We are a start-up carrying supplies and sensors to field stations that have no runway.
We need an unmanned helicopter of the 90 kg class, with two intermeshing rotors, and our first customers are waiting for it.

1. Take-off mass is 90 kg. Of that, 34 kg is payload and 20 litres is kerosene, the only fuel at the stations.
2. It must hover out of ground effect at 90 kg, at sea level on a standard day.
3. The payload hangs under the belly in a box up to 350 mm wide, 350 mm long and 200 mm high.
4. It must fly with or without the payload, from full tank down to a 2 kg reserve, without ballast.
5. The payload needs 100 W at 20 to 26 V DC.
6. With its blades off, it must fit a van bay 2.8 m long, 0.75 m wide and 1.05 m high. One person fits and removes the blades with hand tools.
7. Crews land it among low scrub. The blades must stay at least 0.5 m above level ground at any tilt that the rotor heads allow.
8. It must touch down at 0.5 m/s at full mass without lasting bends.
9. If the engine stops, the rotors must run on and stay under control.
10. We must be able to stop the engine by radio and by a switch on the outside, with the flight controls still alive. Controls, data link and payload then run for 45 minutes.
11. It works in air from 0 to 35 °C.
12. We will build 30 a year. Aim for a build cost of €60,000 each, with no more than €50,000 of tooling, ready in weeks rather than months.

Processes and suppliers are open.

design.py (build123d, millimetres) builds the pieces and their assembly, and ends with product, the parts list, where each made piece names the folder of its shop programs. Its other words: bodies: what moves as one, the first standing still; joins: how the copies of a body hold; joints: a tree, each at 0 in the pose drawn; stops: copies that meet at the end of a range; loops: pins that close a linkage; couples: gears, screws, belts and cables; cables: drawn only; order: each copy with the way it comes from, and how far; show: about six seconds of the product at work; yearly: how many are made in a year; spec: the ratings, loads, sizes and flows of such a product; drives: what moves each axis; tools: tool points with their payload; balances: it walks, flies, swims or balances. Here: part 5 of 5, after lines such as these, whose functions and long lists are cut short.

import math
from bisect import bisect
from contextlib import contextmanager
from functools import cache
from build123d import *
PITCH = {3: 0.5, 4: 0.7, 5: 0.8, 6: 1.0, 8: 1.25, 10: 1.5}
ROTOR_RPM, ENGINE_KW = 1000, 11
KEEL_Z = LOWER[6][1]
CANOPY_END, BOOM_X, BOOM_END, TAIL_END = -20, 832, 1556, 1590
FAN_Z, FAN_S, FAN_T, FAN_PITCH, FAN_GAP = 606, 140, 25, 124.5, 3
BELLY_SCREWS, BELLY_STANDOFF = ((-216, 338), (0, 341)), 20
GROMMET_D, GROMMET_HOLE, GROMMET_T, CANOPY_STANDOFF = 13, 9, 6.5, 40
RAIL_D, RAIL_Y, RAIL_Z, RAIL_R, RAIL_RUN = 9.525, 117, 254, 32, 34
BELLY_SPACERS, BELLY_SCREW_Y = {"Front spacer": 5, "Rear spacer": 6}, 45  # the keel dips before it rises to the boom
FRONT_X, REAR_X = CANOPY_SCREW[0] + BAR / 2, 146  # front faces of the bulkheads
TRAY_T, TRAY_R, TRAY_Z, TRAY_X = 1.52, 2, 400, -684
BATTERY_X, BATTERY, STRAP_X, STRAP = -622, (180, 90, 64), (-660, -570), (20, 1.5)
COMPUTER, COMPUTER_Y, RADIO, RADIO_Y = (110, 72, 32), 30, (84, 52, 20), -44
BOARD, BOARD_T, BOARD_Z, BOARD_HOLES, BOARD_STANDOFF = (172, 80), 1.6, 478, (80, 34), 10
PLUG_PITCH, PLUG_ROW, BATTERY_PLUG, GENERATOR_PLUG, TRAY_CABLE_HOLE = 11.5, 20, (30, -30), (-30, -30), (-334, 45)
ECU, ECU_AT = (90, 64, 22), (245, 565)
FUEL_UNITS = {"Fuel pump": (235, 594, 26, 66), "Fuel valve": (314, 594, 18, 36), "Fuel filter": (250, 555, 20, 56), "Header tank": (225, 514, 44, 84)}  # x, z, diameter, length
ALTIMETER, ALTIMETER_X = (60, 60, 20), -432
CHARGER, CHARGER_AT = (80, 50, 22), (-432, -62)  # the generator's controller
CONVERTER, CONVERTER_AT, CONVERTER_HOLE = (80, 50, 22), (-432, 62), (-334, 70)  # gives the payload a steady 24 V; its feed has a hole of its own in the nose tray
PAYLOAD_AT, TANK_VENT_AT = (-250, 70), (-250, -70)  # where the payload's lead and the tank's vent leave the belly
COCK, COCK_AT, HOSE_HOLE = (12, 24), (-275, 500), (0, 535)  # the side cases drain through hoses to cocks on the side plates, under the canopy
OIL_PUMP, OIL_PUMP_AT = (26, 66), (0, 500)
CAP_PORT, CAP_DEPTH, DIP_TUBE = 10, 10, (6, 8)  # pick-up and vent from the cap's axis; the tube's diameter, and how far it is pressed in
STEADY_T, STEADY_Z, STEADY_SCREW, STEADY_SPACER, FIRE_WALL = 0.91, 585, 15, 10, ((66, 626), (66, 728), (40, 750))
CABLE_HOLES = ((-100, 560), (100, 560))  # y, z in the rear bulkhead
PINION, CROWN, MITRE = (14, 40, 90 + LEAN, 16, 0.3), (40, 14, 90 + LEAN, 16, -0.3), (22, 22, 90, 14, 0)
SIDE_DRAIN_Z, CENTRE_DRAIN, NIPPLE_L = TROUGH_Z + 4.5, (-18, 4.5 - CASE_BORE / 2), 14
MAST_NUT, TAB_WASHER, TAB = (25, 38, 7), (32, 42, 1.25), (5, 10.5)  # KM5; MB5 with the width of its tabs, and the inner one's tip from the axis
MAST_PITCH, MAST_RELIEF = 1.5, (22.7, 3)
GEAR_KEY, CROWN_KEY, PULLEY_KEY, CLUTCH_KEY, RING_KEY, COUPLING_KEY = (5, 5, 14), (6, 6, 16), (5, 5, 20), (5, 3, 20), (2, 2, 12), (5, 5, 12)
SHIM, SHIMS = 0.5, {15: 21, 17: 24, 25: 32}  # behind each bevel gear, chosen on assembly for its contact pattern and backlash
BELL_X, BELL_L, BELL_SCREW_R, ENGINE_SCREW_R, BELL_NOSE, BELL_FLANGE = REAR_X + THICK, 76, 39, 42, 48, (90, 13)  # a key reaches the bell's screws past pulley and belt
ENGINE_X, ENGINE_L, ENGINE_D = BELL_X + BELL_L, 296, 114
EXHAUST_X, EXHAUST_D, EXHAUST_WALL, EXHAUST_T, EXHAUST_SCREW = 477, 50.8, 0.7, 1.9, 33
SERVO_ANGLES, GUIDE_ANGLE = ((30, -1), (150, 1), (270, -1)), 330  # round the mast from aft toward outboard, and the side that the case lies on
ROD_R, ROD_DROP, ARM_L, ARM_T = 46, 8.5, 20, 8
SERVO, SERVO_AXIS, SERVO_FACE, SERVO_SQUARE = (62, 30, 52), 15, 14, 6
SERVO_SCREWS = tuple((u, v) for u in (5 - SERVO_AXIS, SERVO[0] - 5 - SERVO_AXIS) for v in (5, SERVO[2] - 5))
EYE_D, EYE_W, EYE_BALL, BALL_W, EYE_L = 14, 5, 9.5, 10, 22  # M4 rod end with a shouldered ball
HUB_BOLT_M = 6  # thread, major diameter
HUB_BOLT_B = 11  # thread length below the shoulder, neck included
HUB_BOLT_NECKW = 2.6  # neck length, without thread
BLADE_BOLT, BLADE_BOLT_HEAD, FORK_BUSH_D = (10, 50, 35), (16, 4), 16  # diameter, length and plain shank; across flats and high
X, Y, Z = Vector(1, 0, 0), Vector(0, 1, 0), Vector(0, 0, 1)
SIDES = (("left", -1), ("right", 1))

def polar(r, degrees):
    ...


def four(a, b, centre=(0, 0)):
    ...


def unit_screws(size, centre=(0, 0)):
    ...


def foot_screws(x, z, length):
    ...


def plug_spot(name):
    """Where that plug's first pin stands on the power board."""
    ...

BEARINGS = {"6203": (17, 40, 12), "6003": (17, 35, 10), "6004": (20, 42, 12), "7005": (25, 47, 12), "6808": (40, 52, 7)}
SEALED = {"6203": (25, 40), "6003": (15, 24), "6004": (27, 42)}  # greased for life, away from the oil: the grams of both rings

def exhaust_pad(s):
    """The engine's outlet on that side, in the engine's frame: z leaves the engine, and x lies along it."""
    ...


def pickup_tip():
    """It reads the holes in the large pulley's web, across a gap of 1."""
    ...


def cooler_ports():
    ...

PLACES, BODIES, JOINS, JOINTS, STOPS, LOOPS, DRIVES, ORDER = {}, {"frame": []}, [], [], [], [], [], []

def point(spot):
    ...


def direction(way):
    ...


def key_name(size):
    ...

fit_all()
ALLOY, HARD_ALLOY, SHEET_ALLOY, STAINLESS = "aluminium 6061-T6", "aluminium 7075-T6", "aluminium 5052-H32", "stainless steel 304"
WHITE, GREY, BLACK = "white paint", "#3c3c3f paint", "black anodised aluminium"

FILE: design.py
MADE = {
    ("ABS", WHITE): "Canopy, Boom top",
    ("PC V0", WHITE): "Cowl",  # round the engine, it bears 120 C and doesn't burn on
    ("ABS", GREY): "Front belly, Rear belly, Boom keel",
    (SHEET_ALLOY, GREY): "Blade skin",
    ("foam", "#e8e4d8 foam"): "Blade core",
    (SHEET_ALLOY, WHITE): "Engine deck",
    ("PC", "#101014 plastic"): "Left window, Right window",
    ("PA12", WHITE): "Fin, Left tailplane, Right tailplane, Tail core, Left sill, Right sill",
    ("PA12", GREY): "Chin, Left blade cuff, Right blade cuff, Blade tip",
    ("PA12", "#8c8c92 paint"): "Left lip, Right lip",
    ("PA12", "black plastic"): "Intake duct, Fan wall, Left vent, Right vent, Boom flange, Left cowl lug, Right cowl lug, Cowl lap, Canopy peg, Boom strap",
    (ALLOY, GREY): "Skid, Front bow, Rear bow, Left hoop, Right hoop, Payload rail, Blade",
    (HARD_ALLOY, GREY): "Blade root",
    (ALLOY, "#1d8fa3 anodised aluminium"): "Bow saddle, Bow cap",
    (ALLOY, BLACK): "Side plate, Front bulkhead, Rear bulkhead, Left tail plate, Right tail plate, Avionics tray, Switch plate, Servo deck, Collar, Swash guide, Swash cap, Turning ring, Fixed ring, Swash nut",
    (HARD_ALLOY, "black paint"): "Hub, Grip, Pitch horn, Scissor yoke, Scissor link",
    (ALLOY, "anodised aluminium"): "Gear beam, Gearbox beam, Long post, Short post, Cross bar, Shield bar, Tension block, Centre case, Side case, Case cover, Tower, Bearing carrier, Input housing, Engine bell, Tower cap, "
                                   "Servo arm",
    (SHEET_ALLOY, "aluminium"): "Nose tray, Cooler bracket, Tail web, Tail strut",
    ("alloy steel 42CrMo4", "blackened steel"): "Mast, Spindle, Cross shaft, Input shaft, Pulley shaft, Pulley spacer, End washer, Thrust washer, Fork bush",
    ("case-hardening steel 16MnCr5", "ground steel"): "Pinion, Crown wheel, Mitre gear, Spacer sleeve, Teeter pin",
    (STAINLESS, "stainless steel"): "Exhaust flange, Exhaust riser, Exhaust outlet, Riser liner, Outlet liner, Heat shield, Engine steady",
    ("ABS", "black plastic"): "Belly strap",
    ("acetal (POM)", "#3c3c3f plastic"): "Skid plug, Stop sleeve",
    ("HDPE", "#e8e4d8 plastic"): "Tank",
    ("rubber NBR", "black rubber"): "Tank pad, Damper",
    ("FR4", "green"): "Power board",
}
STANDARDS = {"Screw": "ISO4762", "Button screw": "ISO7380", "Tapping screw": "TAPPING", "Lock nut": "ISO7040", "Thin nut": "ISO4035", "Stud": "ROD", "Pin": "ISO2338", "O-ring": "ORING", "Washer": "ISO7089"}


def thread(male, d, start, end, pitch=None):
    ends = [list(Vector(p) if isinstance(p, (tuple, Vector)) else Z * p) for p in (start, end)]
    return {"male": male, "d": d, "pitch": pitch or PITCH[d], "from": ends[0], "to": ends[1]}


def tapped(d, spots, axis, depth):
    return [thread(False, d, Vector(p), Vector(p) - axis * depth) for p in spots]


def bought(name, material, finish, grams, threads=(), **more):
    return {"bought": name, "material": material, "finish": finish, "grams": grams, **({"threads": list(threads)} if threads else {}), **more}


def box(name, size, grams):
    return bought(name, "aluminium", BLACK, grams, tapped(3, unit_screws(size), -Z, 8))


def footed(name, length, material, grams):
    return bought(name, material, material, grams, tapped(3, foot_screws(0, 0, length), -Z, 8))


def fuel_unit(name, title, material, grams):
    return footed(title, FUEL_UNITS[name][3], material, grams)


ENGINE = "turboshaft motor, kerosene, 11 kW at 6230 rpm, with starter and 500 W generator"
ENGINE_THREADS = [*tapped(5, [polar(ENGINE_SCREW_R, 90 * k) for k in range(4)], -Z, 12), *tapped(5, [(0, s * STEADY_SCREW, ENGINE_L) for s in (-1, 1)], Z, 12),
                  *[t for pad in map(exhaust_pad, (-1, 1)) for t in tapped(4, [pad.from_local_coords((k * EXHAUST_SCREW, 0, 0)) for k in (-1, 1)], pad.z_dir, 10)]]
ACTUATOR, FAN, ISOLATOR_NAME = "brushless servo actuator 24 V, 5 N m, CAN, with position sensor", "brushless fan motor with frame and impeller, 140 x 25, 24 V 5 W", "rubber buffer mount 15 x 15 M4, two tapped holes"
EYE, SWASH_BALL, THRUST, STEEL = "female rod end M4, bore 4, shouldered ball", "spherical plain bearing GE20 C, 20 x 35 x 16", "needle roller thrust bearing AXK1226 with two LS washers, 12 x 26 x 7.5, 30 kN static", "bearing steel 100Cr6"
BOUGHT = {
    "Engine": bought(ENGINE, STAINLESS, "stainless steel", 4600, ENGINE_THREADS), "Engine shaft": bought(ENGINE, "steel", "ground steel", 100),
    "Coupling": bought("jaw coupling 40 x 39, bores 14, keyed, 21 N m", "aluminium", "aluminium", 110),
    "Sprag clutch": bought("sprag clutch bearing CSK17-PP, 17 x 40 x 12, keyways in both rings, 30 N m", STEEL, "ground steel", 70),
    "Pulley circlip": bought("bore circlip DIN 472 40 x 1.75, groove 42.5 x 1.85", "spring steel", "blackened spring steel", 5, flexible=True),
    **{key_name(size): bought("square-ended parallel key DIN6885 B {} x {} x {}, steel C45".format(*size), "steel C45", "bright steel", round(math.prod(size) * 0.00785, 1))
       for size in (GEAR_KEY, CROWN_KEY, PULLEY_KEY, CLUTCH_KEY, RING_KEY, COUPLING_KEY)},
    **{f"Shim {d}x{wide}": bought(f"shim ring {d} x {wide} x {SHIM}, steel", "steel", "bright steel", round((wide ** 2 - d ** 2) * SHIM * 0.0062, 1)) for d, wide in SHIMS.items()},
    "Large pulley": bought("timing pulley HTD 48-8M-30, webbed, bore 17 with two keyways", "aluminium", "anodised aluminium", 300),
    "Small pulley": bought("steel timing pulley HTD 22-8M-30, flanged, bore 40 with keyway and circlip grooves", "steel C45", "blackened steel", 250),
    "Belt": bought("timing belt HTD 512-8M-30", "rubber", "black rubber", 85, flexible=True),
    "Servo": bought(ACTUATOR, "aluminium", BLACK, 200, [t for s in (-1, 1) for t in tapped(4, [(u, s * SERVO[1] / 2, -v) for u, v in SERVO_SCREWS], Y * s, 9)]),
    "Servo shaft": bought(ACTUATOR, "steel", "ground steel", 10, [thread(False, 4, ARM_T + 0.7, ARM_T - 9.3)]),
    "Rod end": bought(EYE, "steel", "blackened steel", 6, [thread(False, 4, -EYE_L, 11 - EYE_L)]), "Rod end ball": bought(EYE, STEEL, "ground steel", 3),
    "Swash race": bought(SWASH_BALL, STEEL, "ground steel", 32), "Swash ball": bought(SWASH_BALL, STEEL, "ground steel", 33),
    "Bearing 7005 inner": bought("angular contact ball bearing 7005, 25 x 47 x 12", STEEL, "ground steel", 28), "Bearing 7005 outer": bought("angular contact ball bearing 7005, 25 x 47 x 12", STEEL, "ground steel", 46),
    "Bearing 6808 inner": bought("ball bearing 6808 2RS, 40 x 52 x 7", STEEL, "ground steel", 13), "Bearing 6808 outer": bought("ball bearing 6808 2RS, 40 x 52 x 7", STEEL, "ground steel", 20),
    **{f"Bearing {size} 2RS {ring}": bought("ball bearing {} 2RS C3, {} x {} x {}, sealed and greased for life".format(size, *BEARINGS[size]), STEEL, "ground steel", grams)
       for size, rings in SEALED.items() for ring, grams in zip(("inner", "outer"), rings)},
    **{f"Bearing 6203 {ring}": bought("ball bearing 6203 C3, 17 x 40 x 12, open", STEEL, "ground steel", grams) for ring, grams in (("inner", 25), ("outer", 40))},
    **{f"Bearing 30203 {ring}": bought("taper roller bearing 30203, 17 x 40 x 13.25", STEEL, "ground steel", grams) for ring, grams in (("inner", 50), ("outer", 25))},
    "Hub bolt": bought("shoulder screw 8 x 25, M6, ISO 7379, 12.9", "alloy steel 12.9", "blackened steel", 17, [thread(True, HUB_BOLT_M, -HUB_BOLT_NECKW, -HUB_BOLT_B)]),
    "Blade bolt": bought("close-tolerance hexagon bolt M10 x 50, low head, plain shank 35, 12.9", "steel", "blackened steel", 37, [thread(True, BLADE_BOLT[0], -BLADE_BOLT[2], -BLADE_BOLT[1])]),
    "Root bush": bought("wrapped composite bush 18 x 20 x 15", "steel, bronze and PTFE", "tin-plated steel", 6.8),
    "Thrust housing washer": bought(THRUST, STEEL, "ground steel", 10), "Thrust shaft washer": bought(THRUST, STEEL, "ground steel", 11),
    "Wedge lock washer": bought("wedge lock washer pair M8, 8.7 x 13.5 x 2.5", "steel", "zinc steel", 1.5),
    "Teeter bush": bought("flanged composite bush 10 x 12 x 9, flange 18", "steel, bronze and PTFE", "tin-plated steel", 3.4), "Grip bush": bought("wrapped composite bush 15 x 17 x 15", "steel, bronze and PTFE", "tin-plated steel", 5.7),
    "Teeter circlip": bought("shaft circlip DIN 471 10 x 1, groove 9.6 x 1.1", "spring steel", "blackened spring steel", 0.4, flexible=True),
    "Mast seal": bought("rotary shaft seal 20 x 35 x 7, type A, fkm", "rubber FKM", "black rubber", 10), "Input seal": bought("rotary shaft seal 25 x 40 x 7, type A, fkm", "rubber FKM", "black rubber", 12),
    "Mast nut": bought("bearing lock nut KM5, M25 x 1.5", "steel", "bright steel", 28, [thread(False, MAST_NUT[0], 0, MAST_NUT[2], MAST_PITCH)]), "Tab washer": bought("tab washer MB5, DIN 5406", "steel", "bright steel", 6),
    "Drain nipple": bought("hose nipple M8 x 1, for a bore of 5", "brass", "brass", 5, [thread(True, 8, 0, -6, 1)]),
    "Drain cock": footed("oil drain cock with magnetic chip trap, nipples 5", COCK[1], "aluminium", 14),
    "Oil pump": footed("oil gear pump 24 V 15 W, 1.5 l/min, with strainer, magnetic chip trap and relief valve", OIL_PUMP[1], "aluminium", 150),
    "Oil cooler": bought("oil cooler for a 140 mm fan, brazed tubes and fins, 176 x 140 x 22, 11 W/K, nipples 5", "aluminium", BLACK, 300, tapped(4, four(FAN_PITCH / 2, FAN_PITCH / 2), -Z, 12)),
    "Oil jet": bought("oil jet nipple M6, orifice 1, for a bore of 5", "brass", "brass", 4, [thread(True, 6, 0, -7)]),
    "Oil sensor": bought("oil temperature sensor Pt1000, M8 x 1", "brass", "nickel", 12, [thread(True, 8, 0, -8, 1)]),
    "Deck washer": bought("silicone washer 4.2 x 10 x 2", "silicone", "#a03c28 rubber", 0.2),
    "Breather": bought("gearbox breather M8 x 1", "brass", "brass", 12, [thread(True, 8, 0, -6, 1)]),
    "Sight glass": bought("oil sight glass M12 x 1", "aluminium", "aluminium", 5, [thread(True, 12, 0, -5, 1)]),
    "Speed pickup": bought("inductive speed pickup M8 x 1, 5 to 24 V, with nut", "brass", "nickel", 14, [thread(True, 8, 0, pickup_tip(), 1)]),
    "Engine controller": box("engine controller 24 V 10 A, CAN", ECU, 160), "Flight computer": box("flight computer with inertial unit and barometer, 24 V 12 W", COMPUTER, 290),
    "Data link": box("data link radio with aerials, 24 V 10 W", RADIO, 110), "Altimeter": box("radar altimeter 5 V 2 W", ALTIMETER, 90),
    "Compass and GNSS": bought("GNSS receiver with aerial and compass, 5 V 1 W", "ABS", "black plastic", 30),
    "Fuel pump": fuel_unit("Fuel pump", "fuel gear pump 24 V 30 W", "aluminium", 120), "Fuel valve": fuel_unit("Fuel valve", "fuel solenoid valve 24 V 3 W, normally shut", "aluminium", 30),
    "Fuel filter": fuel_unit("Fuel filter", "fuel filter 30 um", "aluminium", 30), "Header tank": fuel_unit("Header tank", "header tank with air trap, 110 ml", "aluminium", 70),
    "Tank cap": bought("fuel cap with stopper, pick-up and roll-over vent valve, 40 mm", "rubber NBR", "black rubber", 55), "Dip tube": bought("dip tube 6 x 0.5 with strainer", STAINLESS, "stainless steel", 22),
    "Generator controller": box("generator controller and charger, three-phase in, 25.2 V 20 A out", CHARGER, 140),
    "Payload converter": box("step-up and step-down converter, 18 to 32 V in, steady 24 V 5 A out", CONVERTER, 130),
    "Battery": bought("lithium battery 6S 22.2 V 16 Ah, with protection board and thermistor", "lithium polymer", "#27406e plastic", 2000),
    "Battery strap": bought("hook-and-loop strap 20 x 350", "fabric", "black fabric", 8, flexible=True),
    "Fan frame": bought(FAN, "PBT-GF30", "black plastic", 120), "Fan rotor": bought(FAN, "PBT-GF30", "black plastic", 60),
    "Isolator plate": bought(ISOLATOR_NAME, "zinc steel", "zinc steel", 2.3, [thread(False, 4, 0, 4)]), "Isolator rubber": bought(ISOLATOR_NAME, "rubber, 55 shore a", "black", 2.4, flexible=True),
    "Board standoff": bought("brass standoff M3 x 10, tapped through", "brass", "brass", 1.7, [thread(False, 3, 0, BOARD_STANDOFF)]),
    "Canopy standoff": bought("brass standoff M4 x 40, with stud", "brass", "brass", 14, [thread(True, 4, 0, -8), thread(False, 4, CANOPY_STANDOFF, CANOPY_STANDOFF - 12)]),
    "Belly standoff": bought("brass standoff M4 x 20, tapped through", "brass", "brass", 5, [thread(False, 4, 0, BELLY_STANDOFF)]),
    "Steady spacer": bought("round spacer M5 x 10, bore 5.3, outside 10, stainless", STAINLESS, "stainless steel", 4.5),
    **{name: bought(f"round spacer M4 x {length}, bore 4.3, outside 8, nylon", "PA6", "black plastic", 0.2) for name, length in BELLY_SPACERS.items()},
    "Nut plate": bought("bonded nut plate M4, base 11", STAINLESS, "stainless steel", 2, [thread(False, 4, 0, 6)]),
    "Cable grommet": bought("rubber grommet for an 18 mm hole, 18 x 14, 5 mm panel", "rubber", "black rubber", 2, flexible=True),
    "Shell grommet": bought("rubber canopy grommet for a 9 mm hole, bore 4", "rubber", "black rubber", 0.7, flexible=True),
    "Arming switch": bought("locking toggle switch 28 V 20 A", "PA6", "black plastic", 8, [thread(True, 6, 0, 8, 0.75)]), "Switch nut": {"bought": "ISO4035 M6x0.75"},
    "Clinch nut": {"bought": "CLINCH M4"}, "Insert M4": {"bought": "INSERT M4x8"},
}
SWASH_THREADS = {"Turning ring": [thread(True, 38, -12, -8.2, 1)], "Swash nut": [thread(False, 38, 7, 12, 1)]}


def pieces():
    listed = {name: {"folder": name.lower().replace(" ", "_"), "material": material, "finish": finish} for (material, finish), names in MADE.items() for name in names.split(", ")} | BOUGHT
    for name in PLACES.keys() - listed.keys():
        kind, size = name.rsplit(" ", 1)
        if kind in STANDARDS:
            listed[name] = {"bought": f"{STANDARDS[kind]} {size}", **({} if kind == "O-ring" else {"finish": "blackened steel"})}
        else:
            listed[name] = {"bought": kind.upper()}
    for name, threads in SWASH_THREADS.items():
        listed[name]["threads"] = threads
    return {name: listed[name] for name in PLACES}


def spot_on(name, k, spot, way):
    """A point of a copy, and the way that a cable leaves it."""
    place = PLACES[name][k - 1]
    return (place * Pos(Vector(spot))).position, (place * Pos(Vector(way))).position - place.position


def socket_of(name, size, across=0):
    return spot_on(name, 1, (size[0] / 2 + 3, across, size[2] / 2), X)


def nipple(name, end):
    _, _, d, length = FUEL_UNITS[name]
    return spot_on(name, 1, (end * (length / 2 + 6), 0, d / 2 + 4), X * end)


def plug(name):
    x, y = plug_spot(name)
    return spot_on("Power board", 1, (x, y + 4, BOARD_T), Z)


def over_bulkhead(name):
    """The loop from that plug over the front bulkhead."""
    spot = plug(name)[0]
    return [spot + Vector(dx, 0, dz) for dx, dz in ((-14, 1), (-32, 21), (-12, 42), (25, 43))]


def cable(d, start, *way, finish="black rubber"):
    """start and the last of way are terminals, each a spot and the direction that the cable leaves it in."""
    (first, out), (last, back) = start, way[-1]
    spots = [first, *map(Vector, way[:-1]), last]
    heads = [out, *((b - a).normalized() + (c - b).normalized() for a, b, c in zip(spots, spots[1:], spots[2:])), -back]
    return {"d": d, "finish": finish, "through": [["frame", point(spot), direction(head.normalized())] for spot, head in zip(spots, heads)]}


def servo_cables(side, s):
    ways = ([(-200, 95, 562), (-100, 152, 612), (0, 168, 632), (100, 166, 634), (138, 165, 650), (142, 166, 678)], [(-215, 72, 565), (-168, 125, 620), (-162, 160, 660), (-144, 169, 684)],
            [(-250, 44, 556), (-170, 38, 610), (-80, 9, 672), (-50, 6, 703)])
    lead = (SERVO[0] - SERVO_AXIS + 2, 0, -SERVO[2] / 2)
    return [cable(4, plug(name), *over_bulkhead(name), *((x, s * y, z) for x, y, z in way), spot_on("Servo", k + 3 * (s > 0), lead, X)) for k, way in enumerate(ways, 1) for name in [f"{side} servo {k}"]]


def aft(s, lane):
    """The way over the tank, through the gearbox beams and the rear bulkhead, in one of three lanes; the fuel hose has the right side to itself."""
    (y, z), (dy, dz) = CABLE_HOLES[1], polar(3.6 if s < 0 else 0, 90 - 120 * lane)
    over = [(x, s * (y + 8 * lane), z) for x, y, z in ((-170, 95, 545), (-80, 116, 552.5), (76, 116, 552.5))]
    return over + [(REAR_X + dx, s * (y + dy), z + dz) for dx in (-14, 14)]


def oil_hoses():
    """From the centre case through pump and cooler to the jet in each tower; and from each side case through its side plate to a cock."""
    nipple = lambda name, k: spot_on(name, k, (0, 0, NIPPLE_L), Z)
    pump = lambda end: spot_on("Oil pump", 1, (end * (OIL_PUMP[1] / 2 + 6), 0, OIL_PUMP[0] / 2 + 4), X * end)
    inlet, *outlets = [spot_on("Oil cooler", 1, Vector(port) + Z * 10, Z) for port in cooler_ports()]
    cock = lambda k: spot_on("Drain cock", k, (COCK[1] / 2 + 6, 0, COCK[0] / 2 + 4), X)
    outward = [(0, 133, 538), (-4, 151, 535), (-28, 168, 532), (-120, 166, 506), (-200, 163, 498)]
    return [cable(7, nipple("Drain nipple", 3), (-85, -20, 547), (-150, -30, 558), (-215, -33, 560), (-285, -24, 568), (-340, -46, 566), (-376, -82, 538), (-397, -82, 509), (-404, -62, 500), pump(-1)),
            cable(7, pump(1), (-400, 62, 498), (-380, 80, 501), (-355, 83, 516), (-349, 81, 539), (-366, 79, 555), inlet),
            cable(7, outlets[0], (-300, -82, 640), (-150, -122, 658), nipple("Oil jet", 1)),
            cable(7, outlets[1], (-330, -66, 658), (-240, 20, 662), (-140, 116, 658), nipple("Oil jet", 2)),
            *(cable(7, nipple("Drain nipple", k), *((x, s * y, z) for x, y, z in outward), cock(3 - k)) for k, s in ((1, -1), (2, 1)))]

def cables():
    ecu = lambda across: socket_of("Engine controller", ECU, -across)
    computer = lambda across: socket_of("Flight computer", COMPUTER, across)
    lead = lambda name: spot_on(name, 1, (0, -FUEL_UNITS[name][2] / 2, FUEL_UNITS[name][2] / 2 + 4), -Y)
    engine = lambda s, high=0: spot_on("Engine", 1, (high, -s * 52, 32), -Y * s)
    charger = lambda across: socket_of("Generator controller", CHARGER, across)
    converter = lambda across: socket_of("Payload converter", CONVERTER, across)
    hole_x, hole_y = TRAY_CABLE_HOLE
    hose = lambda d, *way: cable(d, *way, finish="#d8b43c plastic")
    return [
        cable(7, spot_on("Battery", 1, (BATTERY[0] / 2, -30, 44), X), (-480, -30, 446), (-410, -30, 446), (-350, -30, 448), spot_on("Power board", 1, (*BATTERY_PLUG, BOARD_T), Z), finish="red plastic"),
        *[one for side, s in SIDES for one in servo_cables(side, s)],
        cable(5, plug("engine controller"), *over_bulkhead("engine controller"), (-245, -50, 540), *aft(-1, -1), (176, -74, 560), ecu(0)),
        cable(6, engine(-1, -6), (250, -92, 672), (212, -108, 622), (184, -106, 570), *aft(-1, 1)[::-1], (-290, -96, 540), (-330, -92, 528), (-340, -80, 480), (-335, -50, 432), (hole_x, -hole_y, TRAY_Z), (-348, -58, 384), charger(8)),
        cable(6, charger(-8), (-362, -44, 380), (-345, 0, 366), (hole_x, 36, 378), (hole_x, hole_y - 2.5, TRAY_Z), (-336, 36, 432), spot_on("Power board", 1, (*GENERATOR_PLUG, BOARD_T), Z), finish="red plastic"),
        # a twisted pair: under the tank and the tail webs, up through the last web's rear hole, and along the boom under the compass
        cable(4, plug("arming switch"), (-325, -14, 501), (-345, 40, 506), (-338, 112, 490), (-326, 120, 360), (-300, 112, 329), (-240, 98, 327), (-205, 58, 324), (-172, 24, 320), (-128, 20, 319.4), (74, 20, 318.8), (104, 20, 319.2),
              (135, 20, 337), (180, 20, 378), (265, 20, 443), (360, 18, 493), (440, 16, 521), (520, 14, 545), (600, 12, 560), (700, 12, 576), (745, 12, 585), (790, 12, 612), (BOOM_X, 12, 649), (920, 12, 653), (1070, 12, 649),
              (1220, 12, 642), (1302, 28, 633), (1405, 20, 630), (1470, 15, 630), (1512, 12, 632), (1540, 3, 639), spot_on("Arming switch", 1, (0, 0, -15), -Z)),
        cable(4, plug("payload"), (-324, 38, 492), (-328, 58, 460), (-331, 69, 430), (*CONVERTER_HOLE, TRAY_Z + 1), (-348, 70, 385), converter(-8)),
        cable(4, converter(8), (-368, 54, 381), (-345, 58, 362), (-312, 64, 338), (-268, 69, 333), (*PAYLOAD_AT, KEEL_Z + 6), (Vector(*PAYLOAD_AT, KEEL_Z - 3), Z)),  # drawn as far as the belly; it ends in the payload's plug
        cable(3, plug("fan"), (-322, 0, 505), (-350, -14, 520), (-390, -52, 516), (-422, -60, 508), (-438, -76, 530), (-436, -82, 590), spot_on("Fan frame", 1, (-FAN_S / 2, 0, FAN_T / 2), -X)),
        cable(3, plug("oil pump"), (-330, 0, 496), (-370, 0, 476), (-398, 0, 474), spot_on("Oil pump", 1, (0, -OIL_PUMP[0] / 2, OIL_PUMP[0] / 2 + 4), -Y)),
        cable(3, computer(-8), (-356, 20, 446), (-352, 18, 530), (-310, 14, 560), (-240, 36, 572), (-150, 30, 562), spot_on("Oil sensor", 1, (0, 0, 12), Z)),
        cable(4, plug("data link"), (-332, 6, 490), (-350, -14, 440), (-366, -40, 429), socket_of("Data link", RADIO)),
        cable(4, plug("flight computer"), (-330, 19, 490), (-350, 28, 446), computer(0)),
        cable(3, computer(15), (-350, 45, 430), (hole_x - 1, hole_y + 4, TRAY_Z + 2), (-352, 40, 387), socket_of("Altimeter", ALTIMETER)),
        cable(3, computer(-15), (-352, 5, 445), (-345, -60, 480), (-335, -80, 530), (-290, -82, 540), *aft(-1, 0), (300, -84, 590), (540, -58, 600), (575, -50, 632), (640, -15, 652), (BOOM_X, 0, 655), (1100, 0, 657),
              spot_on("Compass and GNSS", 1, (-18, 0, 6), -X)),
        cable(5, ecu(14), (174, -64, 598), (200, -84, 650), (244, -84, 690), engine(-1, 6)),
        cable(3, ecu(10), (172, -58, 592), (180, -50, 630), (194, -18, 628), spot_on("Speed pickup", 1, (0, 0, 20), Z)),
        cable(3, ecu(6), (168, -60, 590), (170, -50, 636), (180, 0, 642), (210, 50, 632), lead("Fuel pump")),
        cable(3, ecu(-6), (164, -64, 585), (164, -52, 640), (186, 5, 636), (230, 58, 628), (295, 64, 624), lead("Fuel valve")),
        hose(4, spot_on("Tank cap", 1, (0, -CAP_PORT, 18), Z), (-217, -12, 612), (-232, -28, 640), (-260, -64, 626), (-305, -110, 560), (-330, -118, 500), (-326, -120, 360), (-302, -112, 329), (-268, -84, 333), (*TANK_VENT_AT, KEEL_Z + 6),
             (Vector(*TANK_VENT_AT, KEEL_Z - 3), Z)),
        hose(6, spot_on("Tank cap", 1, (0, CAP_PORT, 18), Z), (-201, 22, 594), (-180, 46, 586), (-166, 80, 564), *aft(1, 0)[1:], (215, 118, 540), (275, 120, 520), (296, 110, 516), (300, 90, 514), (290, 77, 514), nipple("Header tank", 1)),
        hose(6, nipple("Header tank", -1), (162, 72, 520), (156, 69, 534), (162, 65, 549), (180, 62, 555), nipple("Fuel filter", -1)),
        hose(6, nipple("Fuel filter", 1), (338, 61, 555), (352, 61, 561), (358, 61, 574), (352, 60, 588), nipple("Fuel valve", 1)),
        hose(6, nipple("Fuel valve", -1), nipple("Fuel pump", 1)),
        hose(4, nipple("Fuel pump", -1), (178, 70, 610), (200, 85, 655), (246, 82, 682), engine(1)),
        *oil_hoses(),
    ]


ROTOR_TORQUE = round(ENGINE_KW * 1000 / (ROTOR_RPM * math.pi / 30))


def flying(turn, collective, bank=0):
    mix = lambda s, angle: round(collective + s * bank * polar(1, angle - GUIDE_ANGLE)[1], 1)
    servos = {f"{side} servo {k}": mix(s, angle) for side, s in SIDES for k, (angle, _) in enumerate(SERVO_ANGLES, 1)}
    return {"move": {"left rotor": turn, "fan": 2 * turn, **servos}, "seconds": 1.2, "steady": True}


product = {
    "name": "Intermeshing twin-rotor unmanned helicopter",
    "yearly": 30,
    "balances": True,
    "pieces": pieces(),
    "bodies": BODIES,
    "joins": JOINS,
    "joints": JOINTS,
    "stops": STOPS,
    "loops": LOOPS,
    "couples": [{"follows": "cross shaft", "drive": "left rotor", "ratio": -CROWN[0] / PINION[0], "between": ["Pinion-1", "Crown wheel-1"]},
                {"follows": "right rotor", "drive": "cross shaft", "ratio": -PINION[0] / CROWN[0], "between": ["Crown wheel-2", "Pinion-2"]},
                {"follows": "input shaft", "drive": "cross shaft", "ratio": 1, "between": ["Mitre gear-2", "Mitre gear-1"]},
                {"follows": "engine shaft", "drive": "input shaft", "between": ["Small pulley-1", "Large pulley-1"], "belt": "Belt-1"}],
    "drives": [{"joint": "left rotor", "by": ["Engine-1", "Engine shaft-1"], "rated": round(0.94 * ROTOR_TORQUE), "peak": ROTOR_TORQUE, "speed": ROTOR_RPM * 6}, *DRIVES],
    "tools": [{"on": "Payload rail-1", "at": [-30, 0, RAIL_Z], "payload_kg": 34}],  # 50 kg of load, less 20 litres of kerosene
    # Supply: one rail of 22.2 to 25.2 V with two sources, each behind a fuse of its own on the power board. The plugs of servos, engine controller, data link and flight computer also carry the CAN bus.
    # The engine's generator gives 20 A through its controller (25 A fuse), which carries the 225 W of a flight and charges the battery.
    # The battery (30 A fuse) starts the engine, takes the peaks, and alone keeps the controls alive for 75 minutes.
    # Servos: two feeds of 10 A, three servos each (2.5 A at peak), one cable a servo; driver and position sensor are in its case.
    # Engine controller: 10 A, through the arming switch, whose plug fits nowhere else. It is the stop: without it the pump stands and the valve shuts, while the servos stay alive.
    # The engine controller drives starter and igniter (its engine cable), pump and valve, and reads the speed pickup; each has its own cable.
    # Flight computer, data link and fan: 2 A each; oil pump: 3 A. The flight computer feeds 5 V and CAN to the altimeter and to the compass and GNSS receiver, and reads the oil sensor.
    # Payload: 7.5 A to its converter, without the bus, which gives a steady 24 V; its data go to a port of their own on the data link.
    # Fuel runs from the dip tube through header tank, filter, valve and pump to the engine; the tank vents overboard through the belly.
    "cables": cables(),
    "order": ORDER,
    "show": [flying(180, 12, bank=9), flying(360, 0)],
    "spec": {"grams": 40000, "volts": 22.2},
}
